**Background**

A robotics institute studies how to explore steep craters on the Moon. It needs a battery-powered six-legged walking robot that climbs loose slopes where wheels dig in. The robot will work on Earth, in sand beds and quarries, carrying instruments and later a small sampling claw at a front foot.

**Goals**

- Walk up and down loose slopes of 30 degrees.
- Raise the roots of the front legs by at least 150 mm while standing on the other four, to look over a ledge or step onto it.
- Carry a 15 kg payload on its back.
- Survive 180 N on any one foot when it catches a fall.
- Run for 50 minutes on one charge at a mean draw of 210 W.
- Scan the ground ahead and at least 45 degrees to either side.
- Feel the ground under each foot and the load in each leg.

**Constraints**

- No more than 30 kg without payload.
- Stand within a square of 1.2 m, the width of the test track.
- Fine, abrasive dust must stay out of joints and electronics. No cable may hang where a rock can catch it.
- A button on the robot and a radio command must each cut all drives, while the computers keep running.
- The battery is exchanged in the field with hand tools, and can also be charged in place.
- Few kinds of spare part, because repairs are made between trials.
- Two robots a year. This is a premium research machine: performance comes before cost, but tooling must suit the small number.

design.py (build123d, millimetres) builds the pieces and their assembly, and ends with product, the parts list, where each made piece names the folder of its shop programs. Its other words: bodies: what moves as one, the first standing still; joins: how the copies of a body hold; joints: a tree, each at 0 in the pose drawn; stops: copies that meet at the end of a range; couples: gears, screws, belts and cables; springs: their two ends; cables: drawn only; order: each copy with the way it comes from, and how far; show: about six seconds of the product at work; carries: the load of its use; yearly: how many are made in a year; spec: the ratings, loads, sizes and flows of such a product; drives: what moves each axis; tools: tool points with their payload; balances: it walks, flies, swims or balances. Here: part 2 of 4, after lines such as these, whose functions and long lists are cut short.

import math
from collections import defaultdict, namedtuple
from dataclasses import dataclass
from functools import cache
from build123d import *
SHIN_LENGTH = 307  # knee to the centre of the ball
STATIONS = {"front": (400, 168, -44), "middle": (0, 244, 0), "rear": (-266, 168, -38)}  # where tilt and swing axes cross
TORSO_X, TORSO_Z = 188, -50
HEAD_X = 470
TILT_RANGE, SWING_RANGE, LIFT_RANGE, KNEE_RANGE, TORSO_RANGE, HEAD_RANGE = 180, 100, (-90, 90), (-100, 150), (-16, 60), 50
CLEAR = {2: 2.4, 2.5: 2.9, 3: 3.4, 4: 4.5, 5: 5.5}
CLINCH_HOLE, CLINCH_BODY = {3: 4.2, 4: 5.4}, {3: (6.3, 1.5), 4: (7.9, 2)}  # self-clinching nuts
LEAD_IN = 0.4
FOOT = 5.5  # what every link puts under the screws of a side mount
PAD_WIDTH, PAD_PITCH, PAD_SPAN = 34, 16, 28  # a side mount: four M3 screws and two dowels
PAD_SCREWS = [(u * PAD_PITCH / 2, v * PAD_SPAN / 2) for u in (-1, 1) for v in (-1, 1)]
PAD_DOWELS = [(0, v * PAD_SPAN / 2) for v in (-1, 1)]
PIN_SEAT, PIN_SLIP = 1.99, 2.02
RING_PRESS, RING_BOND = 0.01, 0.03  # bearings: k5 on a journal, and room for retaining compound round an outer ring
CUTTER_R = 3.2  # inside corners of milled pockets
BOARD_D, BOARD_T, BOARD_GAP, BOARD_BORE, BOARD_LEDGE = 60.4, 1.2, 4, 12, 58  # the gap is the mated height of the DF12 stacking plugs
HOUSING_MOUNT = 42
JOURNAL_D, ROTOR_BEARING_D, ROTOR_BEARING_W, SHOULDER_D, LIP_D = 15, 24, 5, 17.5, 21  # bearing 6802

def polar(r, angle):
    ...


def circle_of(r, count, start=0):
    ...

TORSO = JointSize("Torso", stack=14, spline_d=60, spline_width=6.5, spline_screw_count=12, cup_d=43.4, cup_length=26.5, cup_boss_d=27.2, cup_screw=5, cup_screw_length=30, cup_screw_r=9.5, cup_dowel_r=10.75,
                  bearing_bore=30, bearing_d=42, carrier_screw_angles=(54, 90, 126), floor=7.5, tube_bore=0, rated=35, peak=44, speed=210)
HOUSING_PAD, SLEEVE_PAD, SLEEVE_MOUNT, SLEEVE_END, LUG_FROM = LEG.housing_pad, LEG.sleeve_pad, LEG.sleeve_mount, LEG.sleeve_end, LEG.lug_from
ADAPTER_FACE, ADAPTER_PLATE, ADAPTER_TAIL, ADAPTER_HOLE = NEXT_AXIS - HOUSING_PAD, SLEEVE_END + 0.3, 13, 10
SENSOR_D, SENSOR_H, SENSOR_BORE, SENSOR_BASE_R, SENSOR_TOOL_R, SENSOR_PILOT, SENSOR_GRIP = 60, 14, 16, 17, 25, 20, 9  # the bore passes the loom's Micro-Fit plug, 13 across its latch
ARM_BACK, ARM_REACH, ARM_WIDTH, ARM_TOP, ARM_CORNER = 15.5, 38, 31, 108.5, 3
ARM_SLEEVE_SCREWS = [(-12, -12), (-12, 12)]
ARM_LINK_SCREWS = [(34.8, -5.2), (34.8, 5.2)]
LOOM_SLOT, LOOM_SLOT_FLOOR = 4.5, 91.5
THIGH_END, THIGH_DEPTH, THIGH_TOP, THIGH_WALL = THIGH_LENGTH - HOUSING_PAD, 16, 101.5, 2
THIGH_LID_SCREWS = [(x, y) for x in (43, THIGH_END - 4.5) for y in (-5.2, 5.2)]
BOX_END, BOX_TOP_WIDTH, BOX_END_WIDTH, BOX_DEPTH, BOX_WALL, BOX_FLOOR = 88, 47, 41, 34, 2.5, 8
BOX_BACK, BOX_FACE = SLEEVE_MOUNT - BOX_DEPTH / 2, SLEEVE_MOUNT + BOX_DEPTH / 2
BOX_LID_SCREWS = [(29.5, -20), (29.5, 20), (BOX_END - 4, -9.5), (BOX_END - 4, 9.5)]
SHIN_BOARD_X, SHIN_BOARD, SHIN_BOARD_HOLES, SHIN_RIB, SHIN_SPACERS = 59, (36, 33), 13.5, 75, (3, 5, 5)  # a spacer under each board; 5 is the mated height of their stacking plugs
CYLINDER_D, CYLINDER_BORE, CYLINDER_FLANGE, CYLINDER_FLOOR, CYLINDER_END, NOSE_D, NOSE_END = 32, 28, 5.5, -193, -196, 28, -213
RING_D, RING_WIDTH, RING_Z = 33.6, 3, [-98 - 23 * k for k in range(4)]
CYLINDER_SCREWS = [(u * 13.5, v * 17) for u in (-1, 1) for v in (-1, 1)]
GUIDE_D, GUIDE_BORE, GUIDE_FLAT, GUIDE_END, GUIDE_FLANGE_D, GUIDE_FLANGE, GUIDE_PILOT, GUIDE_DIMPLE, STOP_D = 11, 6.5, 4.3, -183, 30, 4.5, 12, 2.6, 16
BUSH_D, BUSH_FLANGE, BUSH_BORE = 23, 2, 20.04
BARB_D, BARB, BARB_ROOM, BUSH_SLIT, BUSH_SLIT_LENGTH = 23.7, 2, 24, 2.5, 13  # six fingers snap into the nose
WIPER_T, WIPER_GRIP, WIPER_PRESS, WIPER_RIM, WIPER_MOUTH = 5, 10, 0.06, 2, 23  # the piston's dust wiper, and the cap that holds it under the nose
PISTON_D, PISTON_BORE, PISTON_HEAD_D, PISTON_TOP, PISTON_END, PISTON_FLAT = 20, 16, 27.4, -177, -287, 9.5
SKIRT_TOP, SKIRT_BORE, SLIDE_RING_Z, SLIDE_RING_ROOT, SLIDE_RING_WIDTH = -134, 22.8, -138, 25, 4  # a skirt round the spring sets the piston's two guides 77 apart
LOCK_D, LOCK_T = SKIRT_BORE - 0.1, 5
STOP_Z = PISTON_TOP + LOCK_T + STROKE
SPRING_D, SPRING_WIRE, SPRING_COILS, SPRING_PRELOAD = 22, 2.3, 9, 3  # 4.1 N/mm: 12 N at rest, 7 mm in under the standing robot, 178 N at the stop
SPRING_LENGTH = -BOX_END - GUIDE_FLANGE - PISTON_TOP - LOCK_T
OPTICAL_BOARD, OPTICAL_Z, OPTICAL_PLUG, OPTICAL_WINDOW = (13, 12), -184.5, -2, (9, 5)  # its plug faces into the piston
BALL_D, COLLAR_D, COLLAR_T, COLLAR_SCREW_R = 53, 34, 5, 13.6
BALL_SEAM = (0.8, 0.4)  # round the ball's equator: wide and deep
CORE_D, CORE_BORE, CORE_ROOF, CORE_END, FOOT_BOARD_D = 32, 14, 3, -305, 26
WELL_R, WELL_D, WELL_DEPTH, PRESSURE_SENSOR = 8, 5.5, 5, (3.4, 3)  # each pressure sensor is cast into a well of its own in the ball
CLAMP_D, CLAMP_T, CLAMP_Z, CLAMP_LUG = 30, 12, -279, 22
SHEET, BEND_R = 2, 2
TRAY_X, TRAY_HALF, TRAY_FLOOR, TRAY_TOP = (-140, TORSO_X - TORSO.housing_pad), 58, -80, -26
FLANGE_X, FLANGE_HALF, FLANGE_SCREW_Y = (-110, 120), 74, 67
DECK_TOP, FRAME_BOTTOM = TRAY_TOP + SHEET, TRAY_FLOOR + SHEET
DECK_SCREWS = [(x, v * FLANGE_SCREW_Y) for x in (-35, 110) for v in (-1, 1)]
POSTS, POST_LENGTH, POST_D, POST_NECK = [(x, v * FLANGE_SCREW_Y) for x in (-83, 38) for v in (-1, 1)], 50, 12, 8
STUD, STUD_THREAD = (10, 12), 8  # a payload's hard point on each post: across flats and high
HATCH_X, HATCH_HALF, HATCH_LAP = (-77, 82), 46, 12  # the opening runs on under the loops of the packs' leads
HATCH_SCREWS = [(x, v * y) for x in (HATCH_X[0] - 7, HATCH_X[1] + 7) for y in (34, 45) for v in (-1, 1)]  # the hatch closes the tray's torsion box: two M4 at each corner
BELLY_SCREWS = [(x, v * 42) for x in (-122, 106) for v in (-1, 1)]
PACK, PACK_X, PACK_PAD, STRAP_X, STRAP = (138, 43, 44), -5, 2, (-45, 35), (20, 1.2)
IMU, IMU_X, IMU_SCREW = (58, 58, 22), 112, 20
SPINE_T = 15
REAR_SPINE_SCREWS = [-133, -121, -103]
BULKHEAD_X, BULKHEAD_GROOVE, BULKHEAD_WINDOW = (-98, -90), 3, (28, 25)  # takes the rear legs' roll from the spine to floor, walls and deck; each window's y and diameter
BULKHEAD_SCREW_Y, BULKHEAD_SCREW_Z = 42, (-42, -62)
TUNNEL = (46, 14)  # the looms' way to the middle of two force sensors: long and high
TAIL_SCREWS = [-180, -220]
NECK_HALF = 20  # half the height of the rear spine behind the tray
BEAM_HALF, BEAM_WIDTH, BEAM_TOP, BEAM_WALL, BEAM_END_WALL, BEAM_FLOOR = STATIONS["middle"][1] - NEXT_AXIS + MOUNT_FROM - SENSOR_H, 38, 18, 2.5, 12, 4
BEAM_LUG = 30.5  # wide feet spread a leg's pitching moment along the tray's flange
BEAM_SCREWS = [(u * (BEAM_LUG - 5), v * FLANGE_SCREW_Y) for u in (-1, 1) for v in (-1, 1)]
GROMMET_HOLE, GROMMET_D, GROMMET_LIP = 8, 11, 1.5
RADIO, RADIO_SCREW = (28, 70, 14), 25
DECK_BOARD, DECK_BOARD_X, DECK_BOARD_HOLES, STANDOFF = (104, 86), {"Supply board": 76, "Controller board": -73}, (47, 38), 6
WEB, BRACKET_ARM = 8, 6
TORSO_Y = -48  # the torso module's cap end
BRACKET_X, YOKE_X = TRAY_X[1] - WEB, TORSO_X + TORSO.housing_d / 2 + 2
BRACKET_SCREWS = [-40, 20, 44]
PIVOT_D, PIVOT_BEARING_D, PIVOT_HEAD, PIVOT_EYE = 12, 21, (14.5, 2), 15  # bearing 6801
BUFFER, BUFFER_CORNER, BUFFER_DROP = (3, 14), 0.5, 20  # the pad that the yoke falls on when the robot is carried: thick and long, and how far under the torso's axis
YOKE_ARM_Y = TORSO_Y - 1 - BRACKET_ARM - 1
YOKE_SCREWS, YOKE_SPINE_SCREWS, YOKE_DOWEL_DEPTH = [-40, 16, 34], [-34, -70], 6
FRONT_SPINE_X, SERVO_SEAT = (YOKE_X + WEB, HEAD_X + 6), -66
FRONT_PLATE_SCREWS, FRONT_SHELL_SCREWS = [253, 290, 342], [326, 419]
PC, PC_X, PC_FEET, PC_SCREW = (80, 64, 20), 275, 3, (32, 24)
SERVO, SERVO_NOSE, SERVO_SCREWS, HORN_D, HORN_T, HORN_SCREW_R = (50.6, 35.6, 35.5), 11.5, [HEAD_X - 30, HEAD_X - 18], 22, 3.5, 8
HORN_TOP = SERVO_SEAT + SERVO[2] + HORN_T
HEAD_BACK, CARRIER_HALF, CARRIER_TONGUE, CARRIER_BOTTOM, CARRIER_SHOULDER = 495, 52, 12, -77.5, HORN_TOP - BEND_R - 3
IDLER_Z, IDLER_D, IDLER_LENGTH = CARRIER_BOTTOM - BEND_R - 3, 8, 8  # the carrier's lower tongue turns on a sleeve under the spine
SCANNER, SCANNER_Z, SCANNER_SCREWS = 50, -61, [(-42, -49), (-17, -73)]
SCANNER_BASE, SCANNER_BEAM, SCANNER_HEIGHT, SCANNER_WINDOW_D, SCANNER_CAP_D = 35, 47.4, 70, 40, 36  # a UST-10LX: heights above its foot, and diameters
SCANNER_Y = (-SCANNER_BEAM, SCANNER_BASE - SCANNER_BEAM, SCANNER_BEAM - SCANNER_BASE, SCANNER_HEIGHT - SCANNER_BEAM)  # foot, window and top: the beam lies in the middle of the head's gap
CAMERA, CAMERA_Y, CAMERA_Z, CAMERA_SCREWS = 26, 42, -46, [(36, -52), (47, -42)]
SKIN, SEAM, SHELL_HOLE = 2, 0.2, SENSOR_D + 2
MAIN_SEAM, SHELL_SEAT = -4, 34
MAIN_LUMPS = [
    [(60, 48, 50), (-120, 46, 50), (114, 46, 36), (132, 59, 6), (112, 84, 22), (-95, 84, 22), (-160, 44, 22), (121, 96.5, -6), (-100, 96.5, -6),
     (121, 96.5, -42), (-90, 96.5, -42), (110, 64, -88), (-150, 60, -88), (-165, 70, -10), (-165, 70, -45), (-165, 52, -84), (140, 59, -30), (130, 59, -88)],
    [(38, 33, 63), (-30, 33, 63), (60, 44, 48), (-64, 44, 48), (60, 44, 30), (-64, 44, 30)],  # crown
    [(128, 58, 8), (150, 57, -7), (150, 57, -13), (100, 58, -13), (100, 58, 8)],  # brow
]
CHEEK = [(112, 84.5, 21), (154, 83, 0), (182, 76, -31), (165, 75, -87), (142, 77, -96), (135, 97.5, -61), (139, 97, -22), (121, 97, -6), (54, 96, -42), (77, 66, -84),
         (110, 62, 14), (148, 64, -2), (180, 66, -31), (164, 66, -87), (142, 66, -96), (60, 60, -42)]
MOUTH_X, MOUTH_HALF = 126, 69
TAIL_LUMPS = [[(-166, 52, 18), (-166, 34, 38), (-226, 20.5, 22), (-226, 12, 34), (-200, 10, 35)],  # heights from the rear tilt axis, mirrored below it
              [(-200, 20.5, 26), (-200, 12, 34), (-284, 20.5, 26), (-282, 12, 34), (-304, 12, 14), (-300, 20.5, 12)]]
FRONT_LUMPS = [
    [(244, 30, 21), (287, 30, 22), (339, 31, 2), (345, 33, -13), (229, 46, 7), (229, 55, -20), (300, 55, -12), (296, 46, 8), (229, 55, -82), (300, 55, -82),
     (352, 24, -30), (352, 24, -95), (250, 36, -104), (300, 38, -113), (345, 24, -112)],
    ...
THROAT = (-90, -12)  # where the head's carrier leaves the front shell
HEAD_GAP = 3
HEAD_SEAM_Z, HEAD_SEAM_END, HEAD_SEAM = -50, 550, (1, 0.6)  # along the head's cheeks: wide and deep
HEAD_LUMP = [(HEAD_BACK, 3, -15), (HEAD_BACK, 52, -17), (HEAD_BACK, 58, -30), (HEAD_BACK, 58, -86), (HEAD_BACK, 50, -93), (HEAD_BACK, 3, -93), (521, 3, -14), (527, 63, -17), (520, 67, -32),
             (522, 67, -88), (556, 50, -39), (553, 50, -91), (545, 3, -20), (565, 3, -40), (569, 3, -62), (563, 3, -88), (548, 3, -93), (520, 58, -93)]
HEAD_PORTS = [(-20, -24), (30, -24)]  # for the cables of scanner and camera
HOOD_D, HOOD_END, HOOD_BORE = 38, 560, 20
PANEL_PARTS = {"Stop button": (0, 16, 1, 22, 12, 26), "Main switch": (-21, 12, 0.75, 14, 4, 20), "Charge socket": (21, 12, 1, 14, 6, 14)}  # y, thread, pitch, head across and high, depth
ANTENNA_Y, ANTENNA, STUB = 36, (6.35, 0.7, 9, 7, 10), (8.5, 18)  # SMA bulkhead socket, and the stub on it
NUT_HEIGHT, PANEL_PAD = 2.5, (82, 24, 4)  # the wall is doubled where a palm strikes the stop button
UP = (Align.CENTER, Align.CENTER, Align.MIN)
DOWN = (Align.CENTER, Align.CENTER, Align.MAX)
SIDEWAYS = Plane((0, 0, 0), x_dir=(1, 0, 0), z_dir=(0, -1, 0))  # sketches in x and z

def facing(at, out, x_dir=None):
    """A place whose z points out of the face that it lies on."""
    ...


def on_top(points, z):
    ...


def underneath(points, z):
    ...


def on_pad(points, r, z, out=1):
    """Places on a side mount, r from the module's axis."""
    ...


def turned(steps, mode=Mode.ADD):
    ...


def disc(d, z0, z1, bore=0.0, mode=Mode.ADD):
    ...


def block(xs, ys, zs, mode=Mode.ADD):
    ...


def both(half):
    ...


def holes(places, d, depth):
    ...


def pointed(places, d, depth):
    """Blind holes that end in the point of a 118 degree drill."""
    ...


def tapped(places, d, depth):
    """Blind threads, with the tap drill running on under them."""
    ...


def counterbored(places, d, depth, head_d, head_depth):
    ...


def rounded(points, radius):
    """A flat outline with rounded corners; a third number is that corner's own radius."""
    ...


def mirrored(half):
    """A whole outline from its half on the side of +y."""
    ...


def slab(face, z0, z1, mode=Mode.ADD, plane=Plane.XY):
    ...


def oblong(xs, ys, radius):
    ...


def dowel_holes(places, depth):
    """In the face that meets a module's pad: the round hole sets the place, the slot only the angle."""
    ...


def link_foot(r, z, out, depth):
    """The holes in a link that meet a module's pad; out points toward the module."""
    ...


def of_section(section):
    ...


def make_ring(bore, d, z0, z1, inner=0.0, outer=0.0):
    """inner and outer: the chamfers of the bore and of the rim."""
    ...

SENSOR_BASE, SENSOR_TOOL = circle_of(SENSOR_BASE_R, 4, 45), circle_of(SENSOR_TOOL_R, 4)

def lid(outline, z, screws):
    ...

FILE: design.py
def make_thigh_lid():
    return lid(oblong((ARM_REACH + 0.7, THIGH_END - 0.5), both(THIGH_DEPTH / 2), 1), THIGH_TOP, THIGH_LID_SCREWS)


def arm_outline():
    return rounded(mirrored([(-ARM_BACK, ARM_WIDTH / 2), (ARM_REACH, ARM_WIDTH / 2)]), ARM_CORNER)


def make_end_arm():
    """Takes the loom from the hollow shaft over to the driven link, and ties the link to the sleeve's end."""
    with BuildPart() as arm:
        slab(arm_outline(), SLEEVE_END, ARM_TOP)
        slab(oblong((-8, 31.5), both(ARM_WIDTH / 2 - 2), 5.2), SLEEVE_END, ARM_TOP, Mode.SUBTRACT)
        holes(on_top(ARM_SLEEVE_SCREWS + ARM_LINK_SCREWS, ARM_TOP), CLEAR[2.5], ARM_TOP - SLEEVE_END)
    return arm.part


def make_arm_lid():
    return lid(arm_outline(), ARM_TOP, ARM_SLEEVE_SCREWS + ARM_LINK_SCREWS)


def box_half(x):
    return (BOX_TOP_WIDTH + (BOX_END_WIDTH - BOX_TOP_WIDTH) * (x - SLEEVE_PAD) / (BOX_END - SLEEVE_PAD)) / 2


def box_room(x0, x1):
    return rounded(mirrored([(x0, box_half(x0) - BOX_WALL), (x1, box_half(x1) - BOX_WALL)]), CUTTER_R)


BOX_DIMPLES = [(SLEEVE_PAD + 3, SLEEVE_MOUNT + u * PAD_PITCH / 2 - 1) for u in (-1, 0, 1)]


def make_shin_box():
    """The electronics compartment, which is also the link from the knee to the spring cylinder."""
    roof, floor, post = SLEEVE_PAD + FOOT, BOX_END - BOX_FLOOR, THIGH_DEPTH / 2
    with BuildPart() as box:
        slab(rounded(mirrored([(SLEEVE_PAD, BOX_TOP_WIDTH / 2), (BOX_END, BOX_END_WIDTH / 2)]), 1), BOX_BACK, BOX_FACE)
        room = mirrored([(ARM_REACH + 0.5, post, 0), (roof, post), (roof, box_half(roof) - BOX_WALL), (floor, box_half(floor) - BOX_WALL)])
        slab(rounded(room, CUTTER_R), SHIN_RIB, BOX_FACE, Mode.SUBTRACT)
        for xs in ((ARM_REACH + 0.5, SHIN_BOARD_X - 4), (SHIN_BOARD_X + 4, floor)):
            slab(box_room(*xs), BOX_BACK + 2, SHIN_RIB, Mode.SUBTRACT)
        slab(oblong((SLEEVE_PAD - 5, ARM_REACH + 0.5), both(ARM_WIDTH / 2 + 0.3), 0), SLEEVE_END, BOX_FACE, Mode.SUBTRACT)
        slab(oblong((SLEEVE_PAD - 5, ARM_REACH + 5), both(LOOM_SLOT / 2), 0), LOOM_SLOT_FLOOR, BOX_FACE, Mode.SUBTRACT)
        link_foot(SLEEVE_PAD, SLEEVE_MOUNT, -1, FOOT + 1)
        holes(on_pad(PAD_SCREWS, BOX_END, SLEEVE_MOUNT), CLEAR[3], BOX_FLOOR + 1)  # for the driver
        holes(on_pad([(0, 0)], BOX_END, SLEEVE_MOUNT), GUIDE_PILOT, BOX_FLOOR)
        tapped(on_pad(CYLINDER_SCREWS, BOX_END, SLEEVE_MOUNT), 3, 5.3)
        tapped(on_top(ARM_LINK_SCREWS, SLEEVE_END), 2.5, 5.8)
        tapped(on_top(BOX_LID_SCREWS, BOX_FACE), 2.5, 5.8)
        holes(on_top([(SHIN_BOARD_X, v * SHIN_BOARD_HOLES) for v in (-1, 1)], SHIN_RIB), 2.5, SHIN_RIB - BOX_BACK)
        pointed([facing((x, v * BOX_TOP_WIDTH / 2, z), (0, v, 0)) for x, z in BOX_DIMPLES for v in (-1, 1)], 4, 1)
    return box.part


def make_shin_lid():
    notch = ARM_WIDTH / 2 + 0.3
    outline = mirrored([(ARM_REACH + 0.5, notch), (SLEEVE_PAD, notch), (SLEEVE_PAD, BOX_TOP_WIDTH / 2), (BOX_END, BOX_END_WIDTH / 2)])
    return lid(rounded(outline, 1), BOX_FACE, BOX_LID_SCREWS)


def flat_board(size, screws, d=2.7, thickness=BOARD_T):
    with BuildPart() as board:
        slab(oblong(both(size[0] / 2), both(size[1] / 2), 2), 0, thickness)
        if screws:
            holes(on_top(screws, thickness), d, thickness)
    return board.part


SHIN_BOARD_SCREWS = [(0, v * SHIN_BOARD_HOLES) for v in (-1, 1)]


def make_shin_board():
    return flat_board(SHIN_BOARD, SHIN_BOARD_SCREWS)


make_converter_board = make_analog_board = make_shin_logic_board = make_shin_board

# ================================================================ suspension and foot
FLANGE_UNDER, BUSH_TOP = -BOX_END - CYLINDER_FLANGE, CYLINDER_FLOOR + BUSH_FLANGE
CYLINDER_BLANK = 54
CYLINDER_SECTION = [
    (GUIDE_FLANGE_D, -BOX_END), (CYLINDER_BLANK, -BOX_END), (CYLINDER_BLANK, FLANGE_UNDER), (CYLINDER_D, FLANGE_UNDER),
    *[(d, z + u * RING_WIDTH / 2) for z in RING_Z for d, u in ((CYLINDER_D, 2), (RING_D, 1), (RING_D, -1), (CYLINDER_D, -2))],
    (CYLINDER_D, CYLINDER_END + 2), (NOSE_D, CYLINDER_END - 2), (NOSE_D, NOSE_END, 0.6), (BARB_ROOM, NOSE_END), (BARB_ROOM, NOSE_END + BARB + 0.1), (BUSH_D, NOSE_END + BARB + 0.1), (BUSH_D, CYLINDER_FLOOR),
    (CYLINDER_BORE, CYLINDER_FLOOR), (CYLINDER_BORE, -BOX_END - GUIDE_FLANGE, 0.3), (GUIDE_FLANGE_D, -BOX_END - GUIDE_FLANGE)]
GUIDE_SECTION = [
    (GUIDE_BORE, -BOX_END + 3), (GUIDE_PILOT - 0.04, -BOX_END + 3, LEAD_IN), (GUIDE_PILOT - 0.04, -BOX_END), (GUIDE_FLANGE_D - 0.04, -BOX_END), (GUIDE_FLANGE_D - 0.04, -BOX_END - GUIDE_FLANGE),
    (STOP_D, -BOX_END - GUIDE_FLANGE), (STOP_D, STOP_Z), (GUIDE_D - 0.06, STOP_Z), (GUIDE_D - 0.06, GUIDE_END, 1.5), (GUIDE_BORE, GUIDE_END)]
BUSH_SECTION = [(BUSH_BORE, BUSH_TOP), (CYLINDER_BORE - 0.4, BUSH_TOP), (CYLINDER_BORE - 0.4, CYLINDER_FLOOR), (BUSH_D - 0.04, CYLINDER_FLOOR), (BUSH_D - 0.04, NOSE_END + BARB),
                (BARB_D, NOSE_END + BARB), (BARB_D, NOSE_END + BARB - 0.6), (BUSH_D - 0.4, NOSE_END), (BUSH_BORE, NOSE_END)]
PISTON_SECTION = [(SKIRT_BORE, SKIRT_TOP, LEAD_IN), (PISTON_HEAD_D, SKIRT_TOP, LEAD_IN), (PISTON_HEAD_D, BUSH_TOP), (PISTON_D - 0.08, BUSH_TOP), (PISTON_D - 0.08, PISTON_END, 0.7),
                  (PISTON_BORE, PISTON_END), (PISTON_BORE, PISTON_TOP), (SKIRT_BORE, PISTON_TOP)]
COLLAR_SECTION = [(PISTON_D - 0.08, PISTON_END), (COLLAR_D, PISTON_END), (COLLAR_D, PISTON_END + COLLAR_T, 0.6), (PISTON_D - 0.08, PISTON_END + COLLAR_T)]
CORE_SECTION = [(CORE_BORE, PISTON_END), (CORE_D - 0.1, PISTON_END), (CORE_D - 0.1, CORE_END, 0.8), (FOOT_BOARD_D + 0.2, CORE_END), (FOOT_BOARD_D + 0.2, CORE_END + BOARD_T),
                (FOOT_BOARD_D - 4, CORE_END + BOARD_T), (FOOT_BOARD_D - 4, PISTON_END - CORE_ROOF), (CORE_BORE, PISTON_END - CORE_ROOF)]
COLLAR_SCREWS, WELLS = circle_of(COLLAR_SCREW_R, 4, 45), circle_of(WELL_R, 4, 45)
GUIDE_SCREW_Z, LOCK_PIN_Z, OPTICAL_SEAT_TOP = -BOX_END - GUIDE_FLANGE / 2, PISTON_TOP + LOCK_T / 2, PISTON_TOP - 1


def opposite(r, z):
    """Two places that face each other across the leg's axis."""
    return [facing((0, v * r, z), (0, v, 0)) for v in (-1, 1)]


def make_spring_cylinder():
    with BuildPart() as cylinder:
        turned(CYLINDER_SECTION)
        slab(oblong(both(BOX_DEPTH / 2), both(BOX_END_WIDTH / 2), 2), NOSE_END, -BOX_END, Mode.INTERSECT)
        holes(on_top(CYLINDER_SCREWS, -BOX_END), CLEAR[3], CYLINDER_FLANGE)
        holes(opposite(BOX_END_WIDTH / 2, GUIDE_SCREW_Z), 2.5, 6)
    return cylinder.part


def make_guide_shaft():
    """Hollow, for the foot's cable. Its flats run in the rotation lock, and its shoulder ends the stroke."""
    with BuildPart() as guide:
        turned(GUIDE_SECTION)
        for side in (-1, 1):
            block((side * GUIDE_FLAT, side * GUIDE_D), both(GUIDE_D), (GUIDE_END, STOP_Z), Mode.SUBTRACT)
        pointed(opposite(GUIDE_FLANGE_D / 2, GUIDE_SCREW_Z), GUIDE_DIMPLE, 1.6)  # for the set screws that keep it in the cylinder
    return guide.part


def make_piston_bush():
    with BuildPart() as bush:
        turned(BUSH_SECTION)
        with BuildSketch(Plane.XY.offset(NOSE_END)):
            with PolarLocations(0, 3, angular_range=180):
                Rectangle(CYLINDER_BORE, BUSH_SLIT)
        extrude(amount=BUSH_SLIT_LENGTH, mode=Mode.SUBTRACT)
    return bush.part


def make_wiper_cap():
    """Pressed onto the cylinder's nose; the wiper lies between the nose and the cap's rim."""
    bore, top, seat = NOSE_D - WIPER_PRESS, NOSE_END + WIPER_GRIP, NOSE_END - WIPER_T
    return of_section([(bore, top, LEAD_IN), (CYLINDER_D, top), (CYLINDER_D, seat - WIPER_RIM, LEAD_IN), (WIPER_MOUTH, seat - WIPER_RIM), (WIPER_MOUTH, seat), (bore, seat)])


def make_piston():
    with BuildPart() as piston:
        turned(PISTON_SECTION)
        disc(CYLINDER_BORE, *[SLIDE_RING_Z + z for z in both(SLIDE_RING_WIDTH / 2)], SLIDE_RING_ROOT, Mode.SUBTRACT)
        block((PISTON_FLAT + 0.5, PISTON_HEAD_D), both(PISTON_HEAD_D), (BUSH_TOP, OPTICAL_SEAT_TOP), Mode.SUBTRACT)  # seat of the optical board
        with BuildSketch(Plane.YZ):
            with Locations((0, OPTICAL_Z + OPTICAL_PLUG)):
                SlotOverall(*OPTICAL_WINDOW)
        extrude(amount=PISTON_HEAD_D, mode=Mode.SUBTRACT)
        holes(opposite(PISTON_HEAD_D / 2, LOCK_PIN_Z), PIN_SEAT, 4)
    return piston.part


def make_slide_ring():
    with BuildPart() as ring:
        add(make_ring(SLIDE_RING_ROOT, CYLINDER_BORE - 0.06, *both(SLIDE_RING_WIDTH / 2 - 0.05), outer=0.3))
        block((0, CYLINDER_BORE), both(0.75), both(SLIDE_RING_WIDTH), Mode.SUBTRACT)
    return ring.part


def make_rotation_lock():
    """Pinned in the bottom of the piston's skirt, where it is also the seat of the spring."""
    with BuildPart() as lock:
        disc(LOCK_D, PISTON_TOP, PISTON_TOP + LOCK_T)
        with BuildSketch(Plane.XY.offset(PISTON_TOP)):
            Circle(GUIDE_D / 2 + 0.05)
            Rectangle(2 * (GUIDE_FLAT + 0.08), 2 * GUIDE_D, mode=Mode.INTERSECT)
            with GridLocations(2 * (GUIDE_FLAT - 0.4), 6.6, 2, 2):  # room for the flats' edges
                Circle(1.1)
        extrude(amount=LOCK_T, mode=Mode.SUBTRACT)
        holes(opposite(LOCK_D / 2, LOCK_PIN_Z), PIN_SLIP, LOCK_D / 2)
    return lock.part


def make_leg_spring():
    return make_ring(SPRING_D - 2 * SPRING_WIRE, SPRING_D, 0, SPRING_LENGTH)


def make_optical_board():
    return flat_board(OPTICAL_BOARD, [], thickness=1)


def make_foot_board():
    with BuildPart() as board:
        disc(FOOT_BOARD_D, 0, BOARD_T)
    return board.part


def make_foot_collar():
    with BuildPart() as collar:
        turned(COLLAR_SECTION)
        holes(on_top(COLLAR_SCREWS, PISTON_END + COLLAR_T), CLEAR[2.5], COLLAR_T)
    return collar.part


def make_foot_core():
    with BuildPart() as core:
        turned(CORE_SECTION)
        tapped(on_top(COLLAR_SCREWS, PISTON_END), 2.5, 5.8)
    return core.part


def make_foot_ball():
    with BuildPart() as ball:
        with Locations((0, 0, -SHIN_LENGTH)):
            Sphere(BALL_D / 2)
        disc(BALL_D, PISTON_END, PISTON_END + BALL_D, mode=Mode.SUBTRACT)
        disc(CORE_D, CORE_END, PISTON_END, mode=Mode.SUBTRACT)
        disc(BALL_D + 1, *[z - SHIN_LENGTH for z in both(BALL_SEAM[0] / 2)], BALL_D - 2 * BALL_SEAM[1], Mode.SUBTRACT)
        holes(on_top(WELLS, CORE_END), WELL_D, WELL_DEPTH)
    return ball.part


def make_sensor_gel():
    """What is cast round one pressure sensor."""
    with BuildPart() as gel:
        disc(WELL_D - 0.05, -WELL_DEPTH, 0)
        Box(PRESSURE_SENSOR[0], *PRESSURE_SENSOR, align=DOWN, mode=Mode.SUBTRACT)
    return gel.part


def make_tool_clamp():
    """On the front legs: a collar with a clevis for a sampling claw."""
    with BuildPart() as clamp:
        with BuildSketch(Plane.XY.offset(CLAMP_Z)) as outline:
            Circle(CLAMP_D / 2)
            RectangleRounded(2 * CLAMP_LUG, 12, 2)
            fillet([v for v in outline.vertices() if abs(abs(v.Y) - 6) < 1e-6 and abs(v.X) < CLAMP_D / 2], CUTTER_R)
            Circle(PISTON_D / 2, mode=Mode.SUBTRACT)
        extrude(amount=CLAMP_T)
        slab(oblong((-CLAMP_LUG - 5, -CLAMP_D / 2 + 1), both(2.5), 2.2), CLAMP_Z, CLAMP_Z + CLAMP_T, Mode.SUBTRACT)
        holes([facing((CLAMP_LUG, 0, CLAMP_Z + CLAMP_T / 2), (1, 0, 0))], 4, CLAMP_LUG)
        holes([facing((-CLAMP_LUG + 3.5, 6, CLAMP_Z + CLAMP_T / 2), (0, 1, 0))], 3, 12)
    return clamp.part


# ================================================================ frames, in the body's frame
BRACKET_POINTS = [(BRACKET_X + WEB / 2, y) for y in BRACKET_SCREWS]
SPINE_POINTS = [(x, 0) for x in REAR_SPINE_SCREWS]
IMU_POINTS = [(IMU_X + u * IMU_SCREW, u * IMU_SCREW) for u in (-1, 1)]
BOARD_POINTS = [(u * DECK_BOARD_HOLES[0], v * DECK_BOARD_HOLES[1]) for u in (-1, 1) for v in (-1, 1)]
STANDOFF_POINTS = [(x + u, v) for x in DECK_BOARD_X.values() for u, v in BOARD_POINTS]
FLANGE_NUTS = DECK_SCREWS + BEAM_SCREWS
BULKHEAD_POINTS = [(sum(BULKHEAD_X) / 2, y) for y in both(BULKHEAD_SCREW_Y)]
FRAME_POINTS = BRACKET_POINTS + BULKHEAD_POINTS
SPINE_END = BULKHEAD_X[0] + BULKHEAD_GROOVE
YOKE_POINTS = [(YOKE_X + WEB / 2, y) for y in YOKE_SCREWS]
PC_POINTS = [(PC_X + u * PC_SCREW[0], v * PC_SCREW[1]) for u in (-1, 1) for v in (-1, 1)]
HORN_POINTS = [(HEAD_X + x, y) for x, y in circle_of(HORN_SCREW_R, 4, 45)]
BATTERY_PORT, SIDE_PORT = ((64, 88), both(28)), (-60, 50)  # where the battery's leads come up through the deck, and two looms go down


def bent_section(corners, outer, inner):
    """A bent sheet's section from the corners of both its faces; outer and inner list the rounded ones."""
    return rounded([(*p, BEND_R + SHEET if k in outer else BEND_R if k in inner else 0) for k, p in enumerate(corners)], 0)


def hatch_opening():
    return oblong(HATCH_X, both(HATCH_HALF), 5)


def wall_screws(y):
    """The places of the bulkhead's screws in one wall of the tray."""
    return [facing((sum(BULKHEAD_X) / 2, y, z), (0, y, 0)) for z in BULKHEAD_SCREW_Z]


def spine_screws(x):
    return [facing((x, 0, z), (1, 0, 0)) for z in BULKHEAD_SCREW_Z]

def make_main_tray():
    inside, under = TRAY_HALF - SHEET, TRAY_TOP - SHEET
    side = [(TRAY_HALF, TRAY_FLOOR), (TRAY_HALF, under), (FLANGE_HALF, under), (FLANGE_HALF, TRAY_TOP), (inside, TRAY_TOP), (inside, FRAME_BOTTOM)]
    with BuildPart() as tray:
        slab(bent_section(side + [(-y, z) for y, z in side[::-1]], (0, 4, 7, 11), (1, 5, 6, 10)), *TRAY_X, plane=Plane.YZ)
        for xs in ((TRAY_X[0], FLANGE_X[0]), (FLANGE_X[1], TRAY_X[1])):
            block(xs, both(FLANGE_HALF), (under - BEND_R - 1, TRAY_TOP), Mode.SUBTRACT)
        slab(hatch_opening(), TRAY_FLOOR, FRAME_BOTTOM, Mode.SUBTRACT)
        holes(on_top(FLANGE_NUTS, TRAY_TOP) + on_top(BELLY_SCREWS, FRAME_BOTTOM), CLINCH_HOLE[3], SHEET)
        holes(on_top(HATCH_SCREWS, FRAME_BOTTOM), CLINCH_HOLE[4], SHEET)
        holes(on_top(FRAME_POINTS, FRAME_BOTTOM) + wall_screws(TRAY_HALF) + wall_screws(-TRAY_HALF), CLEAR[4], SHEET)
        holes(on_top(IMU_POINTS, FRAME_BOTTOM), CLEAR[3], SHEET)
        holes(on_top(POSTS, TRAY_TOP) + on_top(SPINE_POINTS, FRAME_BOTTOM), CLEAR[5], SHEET)
    return tray.part


def make_main_deck():
    outline = mirrored([(TRAY_X[0], TRAY_HALF), (FLANGE_X[0] - 16, TRAY_HALF), (FLANGE_X[0], FLANGE_HALF), (FLANGE_X[1], FLANGE_HALF), (FLANGE_X[1], TRAY_HALF), (TRAY_X[1], TRAY_HALF)])
    with BuildPart() as deck:
        slab(rounded(outline, 2), TRAY_TOP, DECK_TOP)
        holes(on_top(FLANGE_NUTS, DECK_TOP), CLEAR[3], SHEET)
        holes(on_top(FRAME_POINTS, DECK_TOP), CLEAR[4], SHEET)
        holes(on_top(POSTS + SPINE_POINTS, DECK_TOP), CLEAR[5], SHEET)
        holes(on_top(STANDOFF_POINTS, DECK_TOP), CLINCH_HOLE[3], SHEET)
        holes(on_top([(SIDE_PORT[0], y) for y in both(SIDE_PORT[1])], DECK_TOP), GROMMET_HOLE, SHEET)
        slab(oblong(*BATTERY_PORT, 6), TRAY_TOP, DECK_TOP, Mode.SUBTRACT)
    return deck.part


POST_TOP = SHELL_SEAT - DECK_TOP
POST_SECTION = [(0, 0), (POST_D, 0, LEAD_IN), (POST_D, POST_LENGTH), (POST_NECK, POST_LENGTH), (POST_NECK, POST_TOP, LEAD_IN), (0, POST_TOP)]


def make_shell_post():
    """The back shell rests on its shoulder; its neck takes a payload's weight through the shell to the frame."""
    with BuildPart() as post:
        turned(POST_SECTION)
        tapped([Pos(0, 0, POST_TOP)], 5, STUD_THREAD + 2)
        tapped(underneath([(0, 0)], 0), 5, 14)
    return post.part


def make_battery_hatch():
    back, front, half, notch = HATCH_X[0] - HATCH_LAP, HATCH_X[1] + HATCH_LAP, HATCH_HALF + 6, IMU_SCREW + 6  # the notch clears the inertial unit's screw
    with BuildPart() as hatch:
        slab(rounded(mirrored([(back, half), (front, half), (front, notch), (HATCH_X[1] + 4, notch)]), 4), TRAY_FLOOR - SHEET, TRAY_FLOOR)
        holes(on_top(HATCH_SCREWS, TRAY_FLOOR), CLEAR[4], SHEET)
        for x in STRAP_X:
            for y in both(PACK[1] + STRAP[1] / 2):
                slab(oblong((x - STRAP[0] / 2 - 1, x + STRAP[0] / 2 + 1), (y - 1.25, y + 1.25), 1), TRAY_FLOOR - SHEET, TRAY_FLOOR, Mode.SUBTRACT)
    return hatch.part


def make_battery_pad():
    with BuildPart() as pad:
        slab(oblong((PACK_X - PACK[0] / 2, PACK_X + PACK[0] / 2), both(PACK[1] - 1), 3), TRAY_FLOOR, TRAY_FLOOR + PACK_PAD)
    return pad.part


def make_battery_strap():
    zs = (TRAY_FLOOR - SHEET, TRAY_FLOOR + PACK_PAD + PACK[2])
    with BuildPart() as strap:
        slab(oblong(both(PACK[1] + STRAP[1]), (zs[0] - STRAP[1], zs[1] + STRAP[1]), STRAP[1]), *both(STRAP[0] / 2), plane=Plane.YZ)
        block(both(STRAP[0]), both(PACK[1]), zs, Mode.SUBTRACT)
    return strap.part


def sensor_seat(x, z, half):
    """A spine's holes for two force sensors, back to back, and the tunnel that leads from between them toward the trunk."""
    holes([facing((x + u, -half, z + v), (0, -1, 0)) for u, v in SENSOR_BASE], 4, 2 * half)
    holes([facing((x, -half, z), (0, -1, 0))], SENSOR_PILOT, 2 * half)
    slab(oblong(sorted((x, x - math.copysign(TUNNEL[0], x))), [z + v for v in both(TUNNEL[1] / 2)], 6), -half, half, Mode.SUBTRACT, SIDEWAYS)


def make_rear_spine():
    x, _, z = STATIONS["rear"]
    low, high, half = z - NECK_HALF, z + NECK_HALF, SPINE_T / 2
    with BuildPart() as spine:
        slab(rounded([(SPINE_END, FRAME_BOTTOM, 0), (SPINE_END, TRAY_TOP, 0), (TRAY_X[0] - 4, TRAY_TOP), (TRAY_X[0] - 16, high), (x - NECK_HALF, high, 8), (x - NECK_HALF, low, 8),
                      (TRAY_X[0] - 20, low), (TRAY_X[0] - 2, FRAME_BOTTOM, 0)], 6), -half, half, plane=SIDEWAYS)
        slab(oblong((TRAY_X[0], SPINE_END - 15), (FRAME_BOTTOM + 15, TRAY_TOP - 15), 6), -half, half, Mode.SUBTRACT, SIDEWAYS)
        sensor_seat(x, z, half)
        tapped(on_top(SPINE_POINTS, TRAY_TOP) + underneath(SPINE_POINTS, FRAME_BOTTOM), 5, 11.3)
        tapped(spine_screws(SPINE_END), 4, 9.2)
        tapped(on_top([(x, 0) for x in TAIL_SCREWS], high) + underneath([(x, 0) for x in TAIL_SCREWS], low), 3, 7)
    return spine.part


def make_rear_bulkhead():
    """Closes the tray behind the battery. The rear spine ends in its groove."""
    half, bend = TRAY_HALF - SHEET, BEND_R + 0.5
    with BuildPart() as bulkhead:
        slab(rounded([(-half, FRAME_BOTTOM, bend), (half, FRAME_BOTTOM, bend), (half, TRAY_TOP), (-half, TRAY_TOP)], 0), *BULKHEAD_X, plane=Plane.YZ)
        block((BULKHEAD_X[0], SPINE_END), both(SPINE_T / 2 + 0.01), (FRAME_BOTTOM, TRAY_TOP), Mode.SUBTRACT)
        holes([facing((BULKHEAD_X[1], y, (FRAME_BOTTOM + TRAY_TOP) / 2), (1, 0, 0)) for y in both(BULKHEAD_WINDOW[0])], BULKHEAD_WINDOW[1], WEB)
        holes(spine_screws(BULKHEAD_X[1]), CLEAR[4], WEB)
        tapped(on_top(BULKHEAD_POINTS, TRAY_TOP) + underneath(BULKHEAD_POINTS, FRAME_BOTTOM) + wall_screws(half) + wall_screws(-half), 4, 9.2)
    return bulkhead.part


def make_cross_beam():
    """Carries the middle legs, whose looms come in by its ends; the radio lies in its pocket."""
    with BuildPart() as beam:
        block(both(BEAM_WIDTH / 2), both(BEAM_HALF), (DECK_TOP, BEAM_TOP))
        foot = [(BEAM_WIDTH / 2, TRAY_HALF, 8.2), (BEAM_LUG, TRAY_HALF), (BEAM_LUG, BEAM_HALF)]
        slab(rounded(mirrored(foot + [(-x, *rest) for x, *rest in foot[::-1]]), 2), DECK_TOP, DECK_TOP + BEAM_FLOOR)
        slab(oblong(both(BEAM_WIDTH / 2 - BEAM_WALL), both(BEAM_HALF - BEAM_END_WALL), 5.2), DECK_TOP + BEAM_FLOOR, BEAM_TOP, Mode.SUBTRACT)
        holes(on_top(BEAM_SCREWS + [(0, v * RADIO_SCREW) for v in (-1, 1)], DECK_TOP + BEAM_FLOOR), CLEAR[3], BEAM_FLOOR)
        holes(underneath([(0, v * RADIO_SCREW) for v in (-1, 1)], DECK_TOP), 6.5, 2)
        for side in (-1, 1):
            tapped([facing((u, side * BEAM_HALF, v), (0, side, 0)) for u, v in SENSOR_BASE], 4, 8.1)
            holes([facing((0, side * BEAM_HALF, 0), (0, side, 0))], SENSOR_PILOT, BEAM_END_WALL)
    return beam.part


def torso_pad(points, x, y, out):
    return [facing((x, y + u, TORSO_Z + v), (out, 0, 0)) for u, v in points]


def pivot_arm():
    """The outline, in x and z, of the arm that reaches from the yoke's web to the torso's axis."""
    with BuildSketch() as arm:
        with Locations((TORSO_X, TORSO_Z)):
            Circle(PIVOT_EYE)
        Polygon((YOKE_X, TRAY_TOP), (TORSO_X, TORSO_Z + PIVOT_EYE), (TORSO_X, TORSO_Z - PIVOT_EYE), (YOKE_X, FRAME_BOTTOM), align=None)
    return arm.sketch


def at_buffer(ahead, up):
    """x and z of a point that is given from the torso's axis, with the front frame lying on its stop."""
    (x, z), (u, v) = polar(ahead, TORSO_RANGE[0]), polar(up, TORSO_RANGE[0] + 90)
    return TORSO_X + x + u, TORSO_Z + z + v


BUFFER_SEAT, BUFFER_ENDS = YOKE_X - TORSO_X - BUFFER[0], [-BUFFER_DROP + u for u in both(BUFFER[1] / 2)]
PIVOT_END, PIVOT_SCREW = YOKE_ARM_Y - 1 - ROTOR_BEARING_W, facing((TORSO_X, TORSO_Y - 1 - BRACKET_ARM / 2, TORSO_Z + PIVOT_EYE), (0, 0, 1))
PIVOT_SECTION = [(0, PIVOT_HEAD[1]), (PIVOT_HEAD[0], PIVOT_HEAD[1], LEAD_IN), (PIVOT_HEAD[0], 0), (PIVOT_D - 0.02, 0), (PIVOT_D - 0.02, PIVOT_END - TORSO_Y + 1, 0.6), (0, PIVOT_END - TORSO_Y + 1)]


def make_pivot_pin():
    """A sliding fit in bearing and bracket, held by a set screw; the thread in its head draws it out."""
    with BuildPart() as pin:
        turned(PIVOT_SECTION)
        tapped([Pos(0, 0, PIVOT_HEAD[1])], 4, 7)
    return pin.part


def make_buffer():
    with BuildPart() as pad:
        slab(oblong(both(BRACKET_ARM / 2), both(BUFFER[1] / 2), BUFFER_CORNER), 0, BUFFER[0])
    return pad.part


def make_torso_bracket():
    """Closes the main tray and holds the torso module's housing. Its arm carries the pivot pin, and the buffer that stops the front frame."""
    face, y, outer = BRACKET_X + WEB, TORSO_Y + HOUSING_MOUNT, TORSO_Y - 1 - BRACKET_ARM
    with BuildPart() as bracket:
        block((BRACKET_X, face), both(-outer), (FRAME_BOTTOM, TRAY_TOP))
        arm = [(face, FRAME_BOTTOM), (face + 20, FRAME_BOTTOM, 20), *[at_buffer(BUFFER_SEAT, end) for end in BUFFER_ENDS], (TORSO_X + PIVOT_EYE, TORSO_Z + PIVOT_EYE, 12), (face, TORSO_Z + PIVOT_EYE)]
        slab(rounded(arm, 0), -outer - BRACKET_ARM, -outer, plane=SIDEWAYS)
        for side in (-1, 1):  # clear of the tray's bends
            slab(rounded([(side * outer, FRAME_BOTTOM), (side * (outer + 2), FRAME_BOTTOM), (side * outer, FRAME_BOTTOM + 2)], 0), BRACKET_X, face + 8, Mode.SUBTRACT, Plane.YZ)
        counterbored(torso_pad(PAD_SCREWS, BRACKET_X, y, -1), 3, WEB, 6, WEB - FOOT)
        dowel_holes(torso_pad(PAD_DOWELS, face, y, 1), WEB)
        holes(torso_pad([(0, 0)], BRACKET_X, y, -1), ADAPTER_HOLE, WEB)
        holes([facing((TORSO_X, outer, TORSO_Z), (0, -1, 0))], PIVOT_D, BRACKET_ARM)
        holes([PIVOT_SCREW], 3, PIVOT_EYE)
        tapped(on_top(BRACKET_POINTS, TRAY_TOP) + underneath(BRACKET_POINTS, FRAME_BOTTOM), 4, 9.2)
    return bracket.part


def make_torso_yoke():
    """From the torso module's sleeve to the front frame, with an arm to the support bearing."""
    back, pad, y, end = YOKE_X + WEB, TORSO_X + TORSO.sleeve_pad, TORSO_Y + TORSO.sleeve_mount, TORSO_Y + TORSO.sleeve_end
    with BuildPart() as yoke:
        block((YOKE_X, back), (YOKE_ARM_Y - WEB, end), (FRAME_BOTTOM, TRAY_TOP))
        block((pad, YOKE_X), (TORSO_Y + TORSO.lug_from, end), (TORSO_Z - PAD_WIDTH / 2 - 1, TORSO_Z + PAD_WIDTH / 2 + 1))
        slab(pivot_arm(), -YOKE_ARM_Y, -YOKE_ARM_Y + WEB, plane=SIDEWAYS)
        holes([facing((TORSO_X, YOKE_ARM_Y - WEB, TORSO_Z), (0, -1, 0))], PIVOT_BEARING_D + RING_BOND, 7)
        holes([facing((TORSO_X, YOKE_ARM_Y, TORSO_Z), (0, 1, 0))], PIVOT_BEARING_D - 3, 1)
        counterbored(torso_pad(PAD_SCREWS, back, y, 1), 3, back - pad, 6, back - pad - FOOT)
        dowel_holes(torso_pad(PAD_DOWELS, pad, y, -1), YOKE_DOWEL_DEPTH)
        counterbored([facing((YOKE_X, 0, z), (-1, 0, 0)) for z in YOKE_SPINE_SCREWS], 4, WEB, 8, 2.5)
        tapped(on_top(YOKE_POINTS, TRAY_TOP) + underneath(YOKE_POINTS, FRAME_BOTTOM), 4, 9.2)
    return yoke.part


def make_front_spine():
    x, _, z = STATIONS["front"]
    (back, front), half = FRONT_SPINE_X, SPINE_T / 2
    step = HEAD_X + SERVO_NOSE - SERVO[0] - 7
    with BuildPart() as spine:
        slab(rounded([(back, FRAME_BOTTOM), (front, FRAME_BOTTOM), (front, SERVO_SEAT), (step, SERVO_SEAT, 6), (step, TRAY_TOP), (back, TRAY_TOP)], 0), -half, half, plane=SIDEWAYS)
        for xs in ((back + 15, back + 60), (back + 68, x - TUNNEL[0] - 8)):
            slab(oblong(xs, (FRAME_BOTTOM + 13, TRAY_TOP - 13), 6), -half, half, Mode.SUBTRACT, SIDEWAYS)
        sensor_seat(x, z, half)
        points = [(x, 0) for x in FRONT_PLATE_SCREWS]
        tapped(on_top(points, TRAY_TOP) + underneath(points, FRAME_BOTTOM), 4, 9.2)
        points = [(x, 0) for x in FRONT_SHELL_SCREWS]
        tapped(on_top(points, TRAY_TOP) + underneath(points, FRAME_BOTTOM), 3, 7)
        tapped([facing((back, 0, z), (-1, 0, 0)) for z in YOKE_SPINE_SCREWS], 4, 7.6)
        holes(underneath([(x, 0) for x in SERVO_SCREWS], FRAME_BOTTOM), CLEAR[3], SERVO_SEAT - FRAME_BOTTOM)
        holes(underneath([(HEAD_X, 0)], FRAME_BOTTOM), 4, SERVO_SEAT - FRAME_BOTTOM)
    return spine.part


def make_front_plate():
    """One above and one below the front spine."""
    with BuildPart() as plate:
        slab(rounded(mirrored([(YOKE_X, 46), (285, 46), (PC_X + PC_SCREW[0] + 8, 30), (FRONT_PLATE_SCREWS[-1] + 7, 8)]), 3), 0, SHEET)
        holes(on_top(YOKE_POINTS + [(x, 0) for x in FRONT_PLATE_SCREWS], SHEET), CLEAR[4], SHEET)
        holes(on_top(PC_POINTS + [(FRONT_SHELL_SCREWS[0], 0)], SHEET), CLEAR[3], SHEET)
    return plate.part


def make_head_carrier():
    """A fork: its upper tongue sits on the servo's horn, its lower one on the idler."""
    back, top = HEAD_BACK - SHEET, HORN_TOP + SHEET
    tail, shoulder = HEAD_X - CARRIER_TONGUE, CARRIER_SHOULDER
    with BuildPart() as carrier:
        slab(bent_section([(tail, top), (HEAD_BACK, top), (HEAD_BACK, shoulder), (back, shoulder), (back, HORN_TOP), (tail, HORN_TOP)], (1,), (4,)), *both(CARRIER_TONGUE), plane=SIDEWAYS)
        slab(bent_section([(tail, IDLER_Z - SHEET), (HEAD_BACK, IDLER_Z - SHEET), (HEAD_BACK, CARRIER_BOTTOM), (back, CARRIER_BOTTOM), (back, IDLER_Z), (tail, IDLER_Z)], (1,), (4,)),
             *both(CARRIER_TONGUE), plane=SIDEWAYS)
        slab(oblong(both(CARRIER_HALF), (CARRIER_BOTTOM, shoulder), 3), back, HEAD_BACK, plane=Plane.YZ)
        holes(on_top(HORN_POINTS, top), CLEAR[2], SHEET)
        holes(on_top([(HEAD_X, 0)], IDLER_Z), IDLER_D + 0.3, SHEET)
        holes([facing((back, y, z), (-1, 0, 0)) for y, z in SCANNER_SCREWS + CAMERA_SCREWS], CLEAR[3], SHEET)
    return carrier.part


def make_deck_board():
    return flat_board(DECK_BOARD, BOARD_POINTS, 3.2, 1.6)


make_supply_board = make_controller_board = make_deck_board


# ================================================================ shells
def lump(corners, wall=0.0):
    """A faceted solid through its corners, or the room that lies a wall's thickness inside it."""
    solid = ConvexPolyhedron(corners, mode=Mode.PRIVATE).solid()
    for facet in solid.faces() if wall else []:
        solid = solid.split(Plane(facet.center() - facet.normal_at() * wall, z_dir=facet.normal_at()), Keep.BOTTOM)
    return solid


def two_sided(corners):
    return corners + [(x, -y, z) for x, y, z in corners]


def flipped(corners):
    return [(x, -y, z) for x, y, z in corners]


SKINS = {
    "main": [two_sided(c) for c in MAIN_LUMPS] + [CHEEK, flipped(CHEEK)],
    "tail": [two_sided(c + [(x, y, -z) for x, y, z in c]) for c in TAIL_LUMPS],
    "front": [two_sided(c) for c in FRONT_LUMPS],
}


@cache
def skin(name, wall=0.0):
    with BuildPart() as whole:
        for corners in SKINS[name]:
            add(lump(corners, wall))
    return whole.part


def bosses(name, places, length, seat, d=11, hole=CLEAR[3], head=6.5):
    """Screw bosses that grow from places on the frame out to the skin, counterbored down to the seat."""
    with BuildPart() as columns:
        with Locations(*places):
            Cylinder(d / 2, length, align=UP)
        add(skin(name, SKIN / 2), mode=Mode.INTERSECT)
    add(columns.part)
    holes([p * Pos(0, 0, length) for p in places], hole, length)
    holes([p * Pos(0, 0, length) for p in places], head, length - seat)


def leg_holes(x, z, reach):
    holes([facing((x, reach, z), (0, 1, 0))], SHELL_HOLE, 2 * reach)


def half_of(z, side):
    block(both(600), both(200), (z + side * SEAM / 2, z + side * 200), Mode.INTERSECT)


def main_shell(side):
    add(skin("main"))
    add(skin("main", SKIN), mode=Mode.SUBTRACT)
    half_of(MAIN_SEAM, side)
    leg_holes(0, 0, 110)
    block((MOUTH_X, 200), both(MOUTH_HALF), (-110, MAIN_SEAM), Mode.SUBTRACT)
    block((-170, -158), both(18), (STATIONS["rear"][2] - NECK_HALF - 3, MAIN_SEAM), Mode.SUBTRACT)


def rear_panel(y):
    """A place on the facet behind the hump."""
    (x0, _, z0), (x1, _, z1) = MAIN_LUMPS[0][1], MAIN_LUMPS[0][6]
    return facing(((x0 + 2 * x1) / 3, y, (z0 + 2 * z1) / 3), (z1 - z0, 0, x0 - x1), (0, 1, 0))


def make_back_shell():
    with BuildPart() as shell:
        main_shell(1)
        bosses("main", on_top(POSTS, DECK_TOP + POST_LENGTH), 30, POST_TOP - POST_LENGTH, 18, POST_NECK + 0.5, 13.5)
        with Locations(rear_panel(0) * Pos(0, 0, -SKIN / 2)):
            Box(*PANEL_PAD[:2], PANEL_PAD[2] - SKIN / 2, align=DOWN)
        for y, d, *_ in [*PANEL_PARTS.values(), (ANTENNA_Y, ANTENNA[0]), (-ANTENNA_Y, ANTENNA[0])]:
            holes([rear_panel(y)], d + 0.3, PANEL_PAD[2] + 1)
    return shell.part


BELLY_SEAT, SHELL_GRIP = 4, 6


def make_belly_shell():
    with BuildPart() as shell:
        main_shell(-1)
        bosses("main", underneath(BELLY_SCREWS, TRAY_FLOOR), 20, BELLY_SEAT)
    return shell.part


def make_tail_shell():
    """The same piece above and below the rear spine; its origin lies at the height of the rear tilt axis."""
    with BuildPart() as shell:
        add(skin("tail"))
        add(skin("tail", SKIN), mode=Mode.SUBTRACT)
        half_of(0, 1)
        block((TAIL_LUMPS[0][0][0] - 3, TAIL_LUMPS[0][0][0]), both(28), (0, 34), Mode.SUBTRACT)
        leg_holes(STATIONS["rear"][0], 0, 40)
        bosses("tail", on_top([(x, 0) for x in TAIL_SCREWS], NECK_HALF), 30, SHELL_GRIP)
    return shell.part


def front_shell(side):
    x, _, z = STATIONS["front"]
    add(skin("front"))
    add(skin("front", SKIN), mode=Mode.SUBTRACT)
    half_of(z, side)
    leg_holes(x, z, 40)
    block((YOKE_X, FRONT_LUMPS[0][4][0] + SKIN + 1), both(49), (TRAY_FLOOR - 3, -9), Mode.SUBTRACT)
    block((YOKE_X, FRONT_LUMPS[0][4][0] + SKIN), both(49), (TRAY_FLOOR - 10, TRAY_FLOOR), Mode.SUBTRACT)  # a land on the mouth's lip
    block((YOKE_X, YOKE_X + WEB + 1), both(MOUTH_HALF), (TRAY_FLOOR - 3, DECK_TOP), Mode.SUBTRACT)  # the ends of the yoke's web
    block((HEAD_X - 4, HEAD_X + 8), both(30), THROAT, Mode.SUBTRACT)


def make_neck_shell():
    with BuildPart() as shell:
        front_shell(1)
        bosses("front", [Pos(FRONT_SHELL_SCREWS[0], 0, DECK_TOP)], 50, SHELL_GRIP - SHEET)
        bosses("front", [Pos(FRONT_SHELL_SCREWS[1], 0, TRAY_TOP)], 50, SHELL_GRIP)
    return shell.part


def make_chest_shell():
    with BuildPart() as shell:
        front_shell(-1)
        bosses("front", underneath([(FRONT_SHELL_SCREWS[0], 0)], TRAY_FLOOR), 50, SHELL_GRIP - SHEET)
        bosses("front", underneath([(FRONT_SHELL_SCREWS[1], 0)], FRAME_BOTTOM), 50, SHELL_GRIP)
    return shell.part


def head_shell(side, screws, port):
    """Open toward the gap through which the scanner looks; its back wall is clamped between carrier and sensor."""
    corners = [(x, side * y, z) for x, y, z in HEAD_LUMP]
    room = lump(corners + [(x, -side * 10, z) for x, y, z in HEAD_LUMP if y == HEAD_GAP], SKIN)
    with BuildPart(mode=Mode.PRIVATE) as seam:
        block((HEAD_BACK + SKIN, HEAD_SEAM_END), (side * CAMERA_Y, side * 2 * CAMERA_Y), [HEAD_SEAM_Z + z for z in both(HEAD_SEAM[0] / 2)])
        add(lump(corners, HEAD_SEAM[1]), mode=Mode.SUBTRACT)
    add(lump(corners))
    add(seam.part, mode=Mode.SUBTRACT)
    if side > 0:
        with Locations(facing((HOOD_END, CAMERA_Y, CAMERA_Z), (1, 0, 0))):
            Cylinder(HOOD_D / 2, 30, align=DOWN)
            Cone(HOOD_BORE / 2, HOOD_D / 2 - SKIN, 7, align=DOWN, mode=Mode.SUBTRACT)
            Cylinder(HOOD_BORE / 2, 30, align=DOWN, mode=Mode.SUBTRACT)
    add(room, mode=Mode.SUBTRACT)
    holes([facing((HEAD_BACK, y, z), (-1, 0, 0)) for y, z in screws], CLEAR[3], SKIN)
    holes([facing((HEAD_BACK, *port), (-1, 0, 0))], 6, SKIN)


def make_right_head_shell():
    with BuildPart() as shell:
        head_shell(-1, SCANNER_SCREWS, HEAD_PORTS[0])
    return shell.part


def make_left_head_shell():
    with BuildPart() as shell:
        head_shell(1, CAMERA_SCREWS, HEAD_PORTS[1])
    return shell.part


# ================================================================ bought units and standard parts
def make_case(size, screws=(), feet=0):
    """A box on z = 0 with M3 threads from below."""
    with BuildPart() as case:
        slab(oblong(both(size[0] / 2), both(size[1] / 2), 3), feet, feet + size[2])
        if feet:
            with Locations(*screws):
                Cylinder(3.5, feet, align=UP)
        if screws:
            holes(underneath(screws, 0), 3, 8)
    return case.part


def make_servo():
    with BuildPart() as servo:
        slab(oblong((HEAD_X + SERVO_NOSE - SERVO[0], HEAD_X + SERVO_NOSE), both(SERVO[1] / 2), 5), SERVO_SEAT, SERVO_SEAT + SERVO[2])
        holes(underneath([(x, 0) for x in SERVO_SCREWS], SERVO_SEAT), 3, 6)
        holes(on_top([(HEAD_X, 0)], SERVO_SEAT + SERVO[2]), 10.1, 8)
    return servo.part


def make_servo_horn():
    with BuildPart() as horn:
        with Locations((HEAD_X, 0, HORN_TOP)):
            Cylinder(HORN_D / 2, HORN_T - 0.1, align=DOWN)
            Cylinder(5, HORN_T + 7.9, align=DOWN)
        holes(on_top(HORN_POINTS, HORN_TOP), 2, HORN_T - 0.1)
    return horn.part


def make_scanner():
    back = HEAD_BACK + SKIN
    with BuildPart() as scanner:
        slab(oblong((back, back + SCANNER), (SCANNER_Z - SCANNER / 2, SCANNER_Z + SCANNER / 2), 8), -SCANNER_Y[1], -SCANNER_Y[0], plane=SIDEWAYS)
        with Locations(facing((back + SCANNER / 2, SCANNER_Y[1], SCANNER_Z), (0, 1, 0))):
            Cylinder(SCANNER_WINDOW_D / 2, SCANNER_Y[2] - SCANNER_Y[1], align=UP)
            Cylinder(SCANNER_CAP_D / 2, SCANNER_Y[3] - SCANNER_Y[1], align=UP)
        holes([facing((back, y, z), (-1, 0, 0)) for y, z in SCANNER_SCREWS], 3, 6)
    return scanner.part


def make_camera():
    back = HEAD_BACK + SKIN
    with BuildPart() as camera:
        slab(oblong((CAMERA_Y - CAMERA / 2, CAMERA_Y + CAMERA / 2), (CAMERA_Z - CAMERA / 2, CAMERA_Z + CAMERA / 2), 3), back, back + 24, plane=Plane.YZ)
        with Locations(facing((back + 24, CAMERA_Y, CAMERA_Z), (1, 0, 0))):
            Cylinder(7, 18, align=UP)  # M12 lens
        holes([facing((back, y, z), (-1, 0, 0)) for y, z in CAMERA_SCREWS], 3, 6)
    return camera.part


def make_panel_part(d, head_d, head, depth):
    with BuildPart() as part:
        turned([(0, -depth), (d, -depth), (d, 0), (head_d, 0), (head_d, 2), (0.7 * head_d, 2), (0.7 * head_d, head, 1), (0, head)])
    return part.part


def make_antenna():
    return of_section([(ANTENNA[0], 2), (STUB[0], 2), (STUB[0], 9), (STUB[0] - 1.5, 2 + STUB[1], 1.5), (0, 2 + STUB[1]), (0, ANTENNA[3]), (ANTENNA[0], ANTENNA[3])])


def make_hexagon(d, across, height, stud=0):
    """A thin nut, or with a stud under it a spacer."""
    with BuildPart() as part:
        with BuildSketch():
            RegularPolygon(across / 2, 6, major_radius=False)
        extrude(amount=height)
        holes([Pos(0, 0, height)], d, min(height, 8))
        if stud:
            disc(d, -stud, 0)
    return part.part


def make_screw(standard, d, length):
    if standard == "ISO4026":
        return make_set_screw(d, length)
    head_d, head, key = {"ISO4762": {2: (3.8, 2, 1.5), 2.5: (4.5, 2.5, 2), 3: (5.5, 3, 2.5), 4: (7, 4, 3), 5: (8.5, 5, 4)},
                         "ISO7380": {2.5: (4.7, 1.4, 1.5), 3: (5.7, 1.65, 2), 4: (7.6, 2.2, 2.5), 5: (9.5, 2.75, 3)}}[standard][d]
    crown = [(head_d, head, 0.1 * d)] if standard == "ISO4762" else [(head_d, 0.2 * head), (0.8 * head_d, 0.65 * head), (0.48 * head_d, head)]
    with BuildPart() as screw:
        turned([(0, -length), (d, -length, 0.12 * d), (d, 0), (head_d, 0), *crown, (0, head)])
        with BuildSketch(Plane.XY.offset(head)):
            RegularPolygon(key / 2, 6, major_radius=False)
        extrude(amount=-0.55 * head, mode=Mode.SUBTRACT)
    return screw.part


def make_set_screw(d, length):
    with BuildPart() as screw:
        turned([(0, -length), (d, -length, 0.12 * d), (d, 0), (0, 0)])
        with BuildSketch():
            RegularPolygon(d / 4, 6, major_radius=False)
        extrude(amount=-1.5, mode=Mode.SUBTRACT)
    return screw.part


def make_grommet():
    low, high = -SHEET - GROMMET_LIP, GROMMET_LIP
    return of_section([(5, low), (GROMMET_D, low), (GROMMET_D, -SHEET), (GROMMET_HOLE, -SHEET), (GROMMET_HOLE, 0), (GROMMET_D, 0), (GROMMET_D, high), (5, high)])


def make_dowel(d, length):
    return of_section([(0, 0), (d, 0, 0.1 * d), (d, length, 0.1 * d), (0, length)])
